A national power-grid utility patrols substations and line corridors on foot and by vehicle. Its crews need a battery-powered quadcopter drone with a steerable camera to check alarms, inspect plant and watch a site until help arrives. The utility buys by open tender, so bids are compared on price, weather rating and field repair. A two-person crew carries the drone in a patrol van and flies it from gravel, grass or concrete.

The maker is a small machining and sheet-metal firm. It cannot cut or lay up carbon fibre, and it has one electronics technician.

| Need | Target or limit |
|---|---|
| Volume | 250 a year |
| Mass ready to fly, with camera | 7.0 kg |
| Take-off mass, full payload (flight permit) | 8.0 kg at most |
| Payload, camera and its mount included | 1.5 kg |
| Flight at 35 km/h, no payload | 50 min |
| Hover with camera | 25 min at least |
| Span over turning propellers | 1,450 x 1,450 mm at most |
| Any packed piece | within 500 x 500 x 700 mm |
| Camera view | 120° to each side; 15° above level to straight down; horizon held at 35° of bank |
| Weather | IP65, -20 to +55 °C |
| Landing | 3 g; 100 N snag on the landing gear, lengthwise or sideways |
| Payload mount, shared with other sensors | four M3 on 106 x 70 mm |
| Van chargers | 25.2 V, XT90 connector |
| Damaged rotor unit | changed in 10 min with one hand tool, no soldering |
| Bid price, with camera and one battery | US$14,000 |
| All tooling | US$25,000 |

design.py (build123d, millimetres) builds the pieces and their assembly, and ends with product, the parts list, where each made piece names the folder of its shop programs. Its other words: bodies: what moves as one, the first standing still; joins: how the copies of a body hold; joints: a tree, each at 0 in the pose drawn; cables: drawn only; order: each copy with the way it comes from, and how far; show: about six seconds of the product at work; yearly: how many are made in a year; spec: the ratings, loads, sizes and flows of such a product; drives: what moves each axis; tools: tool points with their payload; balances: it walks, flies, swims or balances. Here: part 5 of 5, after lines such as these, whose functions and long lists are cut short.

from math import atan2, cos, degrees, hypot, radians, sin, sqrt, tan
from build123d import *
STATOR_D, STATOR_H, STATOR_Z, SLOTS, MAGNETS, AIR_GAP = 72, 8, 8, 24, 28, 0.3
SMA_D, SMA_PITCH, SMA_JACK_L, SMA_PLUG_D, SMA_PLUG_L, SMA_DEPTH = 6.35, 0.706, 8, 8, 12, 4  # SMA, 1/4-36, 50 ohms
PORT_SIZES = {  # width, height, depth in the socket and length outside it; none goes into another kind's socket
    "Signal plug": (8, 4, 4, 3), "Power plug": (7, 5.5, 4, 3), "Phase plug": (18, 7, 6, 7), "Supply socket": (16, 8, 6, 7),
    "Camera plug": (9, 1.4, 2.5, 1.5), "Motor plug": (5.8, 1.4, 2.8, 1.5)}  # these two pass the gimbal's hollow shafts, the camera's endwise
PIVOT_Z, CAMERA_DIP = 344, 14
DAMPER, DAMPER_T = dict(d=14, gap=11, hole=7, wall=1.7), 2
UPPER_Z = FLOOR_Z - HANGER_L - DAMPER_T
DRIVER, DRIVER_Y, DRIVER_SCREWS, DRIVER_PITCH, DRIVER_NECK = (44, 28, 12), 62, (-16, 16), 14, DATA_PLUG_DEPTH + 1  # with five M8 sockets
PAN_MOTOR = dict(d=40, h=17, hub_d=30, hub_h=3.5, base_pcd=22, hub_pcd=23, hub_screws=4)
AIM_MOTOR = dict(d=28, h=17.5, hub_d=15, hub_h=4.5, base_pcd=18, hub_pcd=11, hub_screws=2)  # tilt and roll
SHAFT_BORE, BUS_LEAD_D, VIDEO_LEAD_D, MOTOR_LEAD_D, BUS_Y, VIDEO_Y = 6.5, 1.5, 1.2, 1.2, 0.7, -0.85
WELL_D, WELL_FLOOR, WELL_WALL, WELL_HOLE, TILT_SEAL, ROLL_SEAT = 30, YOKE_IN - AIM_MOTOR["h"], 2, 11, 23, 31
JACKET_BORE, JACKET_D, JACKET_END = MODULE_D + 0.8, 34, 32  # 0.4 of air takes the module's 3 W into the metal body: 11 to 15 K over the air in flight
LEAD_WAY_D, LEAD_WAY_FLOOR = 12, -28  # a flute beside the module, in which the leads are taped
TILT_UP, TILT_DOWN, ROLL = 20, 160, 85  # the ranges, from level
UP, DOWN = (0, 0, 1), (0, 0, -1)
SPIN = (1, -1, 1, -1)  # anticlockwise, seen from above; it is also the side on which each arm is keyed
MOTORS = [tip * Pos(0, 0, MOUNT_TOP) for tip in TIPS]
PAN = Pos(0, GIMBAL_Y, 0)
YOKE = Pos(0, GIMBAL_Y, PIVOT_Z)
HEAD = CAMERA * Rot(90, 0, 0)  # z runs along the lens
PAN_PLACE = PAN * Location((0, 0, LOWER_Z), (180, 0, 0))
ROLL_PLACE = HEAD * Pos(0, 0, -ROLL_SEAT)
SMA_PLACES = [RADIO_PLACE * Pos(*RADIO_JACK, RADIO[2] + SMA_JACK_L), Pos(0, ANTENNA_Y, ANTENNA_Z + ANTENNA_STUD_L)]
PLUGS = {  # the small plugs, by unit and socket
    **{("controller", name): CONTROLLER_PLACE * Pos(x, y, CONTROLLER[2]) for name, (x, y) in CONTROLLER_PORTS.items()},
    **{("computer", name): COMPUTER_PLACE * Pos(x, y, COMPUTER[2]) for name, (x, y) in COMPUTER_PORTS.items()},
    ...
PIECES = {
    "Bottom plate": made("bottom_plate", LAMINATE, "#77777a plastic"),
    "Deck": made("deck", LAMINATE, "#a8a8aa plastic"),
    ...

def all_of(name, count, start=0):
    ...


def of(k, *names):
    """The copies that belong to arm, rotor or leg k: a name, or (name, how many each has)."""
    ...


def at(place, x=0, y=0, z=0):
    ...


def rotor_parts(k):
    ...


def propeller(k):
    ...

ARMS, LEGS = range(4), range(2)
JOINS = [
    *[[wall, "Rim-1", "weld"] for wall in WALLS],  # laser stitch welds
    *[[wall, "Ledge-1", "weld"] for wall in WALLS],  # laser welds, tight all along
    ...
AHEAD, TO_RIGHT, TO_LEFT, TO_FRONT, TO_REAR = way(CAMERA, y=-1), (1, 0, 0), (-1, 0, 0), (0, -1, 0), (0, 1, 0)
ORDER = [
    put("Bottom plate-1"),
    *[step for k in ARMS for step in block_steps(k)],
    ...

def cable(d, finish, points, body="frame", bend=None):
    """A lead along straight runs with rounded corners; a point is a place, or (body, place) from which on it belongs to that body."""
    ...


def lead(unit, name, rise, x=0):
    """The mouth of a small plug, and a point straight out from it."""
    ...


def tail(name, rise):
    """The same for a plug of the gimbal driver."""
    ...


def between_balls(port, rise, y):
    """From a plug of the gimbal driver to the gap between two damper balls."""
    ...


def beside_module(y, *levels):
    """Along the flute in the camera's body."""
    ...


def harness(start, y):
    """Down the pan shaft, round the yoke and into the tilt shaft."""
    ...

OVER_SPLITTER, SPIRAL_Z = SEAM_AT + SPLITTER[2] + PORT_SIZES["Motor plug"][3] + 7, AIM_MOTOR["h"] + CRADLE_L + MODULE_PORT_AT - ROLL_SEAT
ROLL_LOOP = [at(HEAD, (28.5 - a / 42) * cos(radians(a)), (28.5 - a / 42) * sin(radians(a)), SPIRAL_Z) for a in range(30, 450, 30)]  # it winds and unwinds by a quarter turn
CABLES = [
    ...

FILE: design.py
    cable(2.5, "black rubber", [*[at(SMA_PLACES[0], z=SMA_PLUG_L - SMA_DEPTH + out) for out in (0, 14)], (91, -100, 520), (91, 40, 520), (60, 105, 484),
                                *[at(SMA_PLACES[1], z=SMA_PLUG_L - SMA_DEPTH + out) for out in (12, 0)]]),
    cable(BUS_LEAD_D, "black rubber", [*tail("pan", 6), tail("pan", 6)[1] - Vector(0, 0, DRIVER[2] / 2 + DAMPER_T + 2), at(PAN_PLACE, 0, -PAN_MOTOR["d"] / 2, 2)]),
    cable(BUS_LEAD_D, "black rubber", [*harness(between_balls("harness", 6, BUS_Y), BUS_Y), ("camera", beside_module(-0.8, -BUS_Y)[0]), *beside_module(-0.8, OVER_SPLITTER),
                                       *lead("splitter", "bus", 7)[::-1]]),
    cable(MOTOR_LEAD_D, "black rubber", [at(HEAD, WELL_FLOOR, -2.3, -4.2), *beside_module(-2.3, -4.2, OVER_SPLITTER), *lead("splitter", "tilt", 7)[::-1]], "camera"),
    cable(MOTOR_LEAD_D, "black rubber", [at(ROLL_PLACE, AIM_MOTOR["d"] / 2, 2.1, 3.5), *beside_module(2.1, LEAD_WAY_FLOOR + 5, OVER_SPLITTER), *lead("splitter", "roll", 7)[::-1]], "camera"),
    cable(VIDEO_LEAD_D, "grey rubber", [*harness(between_balls("video", 9, VIDEO_Y), VIDEO_Y), ("camera", beside_module(0.7, -VIDEO_Y)[0]), *beside_module(0.7, JACKET_END), at(HEAD, 27, 3, JACKET_END + 2),
                                        *ROLL_LOOP[:7], ("core", ROLL_LOOP[7]), *ROLL_LOOP[8:], at(PLUGS["module", "video"], PORT_SIZES["Camera plug"][0] / 2, 0, 0.8)])]


def fly(turns, **aim):
    return {**{f"rotor {k + 1}": SPIN[k] * 360 * turns for k in ARMS}, **aim}


product = {
    "name": "Iroko surveillance quadcopter drone",
    "yearly": 250,
    "balances": True,  # it flies
    "pieces": PIECES,
    "bodies": {
        "frame": ["Bottom plate-1"],
        **{f"rotor {k + 1}": [*rotor_parts(k), propeller(k), *of(k, "Cap plate", ("Cap screw", 2))] for k in ARMS},
        "yoke": ["Yoke-1", "Pan rotor-1", "Stem-1", "Stem bush-1", *all_of("Stem screw", 4), *all_of("Yoke screw", 2), "Tilt rotor-1", *all_of("Hub screw", 2), "Tilt axle-1", "Axle screw-1", "Tilt stop screw-1",
                 "Tilt bearing inner ring-1", "Shaft potting-1"],
        "camera": ["Camera body-1", "Camera nose-1", "Nose seal-1", "Camera window-1", "Vent-3", "Tilt stator-1", "Tilt seal-1", *all_of("Tilt screw", 4), "Bearing carrier-1", "Carrier seal-1",
                   "Carrier screw-1", "Tilt bearing outer ring-1", "Roll stator-1", "Balance weight-1", *all_of("Roll washer", 4), *all_of("Roll screw", 4), "Bus splitter-1", *all_of("Motor plug", 3)],
        "core": ["Camera module-1", "Roll rotor-1", "Roll cradle-1", "Roll stop screw-1", "Camera plug-1", *all_of("Cradle screw", 2), *all_of("Module screw", 2)]},
    "joins": JOINS,
    "joints": [
        *[{"name": f"rotor {k + 1}", "type": "hinge", "on": "frame", "moves": f"rotor {k + 1}", "at": list(at(MOTORS[k], z=STATOR_Z + STATOR_H / 2)), "axis": list(UP)} for k in ARMS],
        {"name": "pan", "type": "hinge", "on": "frame", "moves": "yoke", "at": list(at(PAN_PLACE, z=PAN_MOTOR["h"] / 2)), "axis": list(UP), "range": [-150, 150]},
        {"name": "tilt", "type": "hinge", "on": "yoke", "moves": "camera", "at": list(at(YOKE)), "axis": [1, 0, 0], "range": [-TILT_UP - CAMERA_DIP, TILT_DOWN - CAMERA_DIP]},
        {"name": "roll", "type": "hinge", "on": "camera", "moves": "core", "at": list(at(ROLL_PLACE, z=AIM_MOTOR["h"] / 2)), "axis": list(AHEAD), "range": [-ROLL, ROLL]}],
    "drives": [
        *[{"joint": f"rotor {k + 1}", "by": of(k, "Motor stator", "Motor rotor magnets"), "rated": 0.6, "peak": 0.9, "speed": 6600 * 6} for k in ARMS],
        {"joint": "pan", "by": ["Pan stator-1", "Pan rotor-1"], "rated": 0.06, "peak": 0.12, "speed": 120},
        {"joint": "tilt", "by": ["Tilt stator-1", "Tilt rotor-1"], "rated": 0.03, "peak": 0.06, "speed": 120},
        {"joint": "roll", "by": ["Roll stator-1", "Roll rotor-1"], "rated": 0.03, "peak": 0.06, "speed": 120}],
    "tools": [{"on": "Upper damper plate-1", "at": list(at(PAN, z=UPPER_Z)), "payload_kg": 1.5}],  # what the four hangers carry in all, the gimbal's own 0.75 kg included
    "cables": CABLES,
    "order": ORDER,
    "show": [
        {"move": fly(2), "seconds": 1},
        {"move": fly(6, pan=-80, tilt=20, roll=25), "seconds": 1.3, "steady": True},
        {"move": fly(11, pan=80, tilt=45, roll=-25), "seconds": 1.6, "steady": True},
        {"move": fly(15, pan=0, tilt=76, roll=0), "seconds": 1.2, "steady": True},
        {"move": fly(18, tilt=0), "seconds": 1}],
    "spec": {
        "grams": 7000,
        "volts": 22.2, "watts": 840, "rpm": 4500,  # hovering with the camera
        "run_hours": 0.83,
        "ip": 65,  # body, pack, camera head, gimbal motors and potted units; motor mounts drain, and the battery plug's boot is still to be tried
        "celsius": [-20, 55], "use": "outdoor",
        "loads": [
            {"on": "Motor mount-1", "newtons": 40, "way": list(UP)},  # full thrust
            {"on": "Battery tray-1", "newtons": 55}, {"on": "Upper damper plate-1", "newtons": 30},  # pack at 3 g, and payload at 2 g
            {"on": "Skid tube-1", "newtons": 120, "way": list(UP)},  # a landing at 3 g
            {"on": "Tee-1", "newtons": 100, "way": [0, 1, 0]}, {"on": "Tee-1", "newtons": 100, "way": [1, 0, 0]}]}}  # a skid that catches, lengthwise or sideways
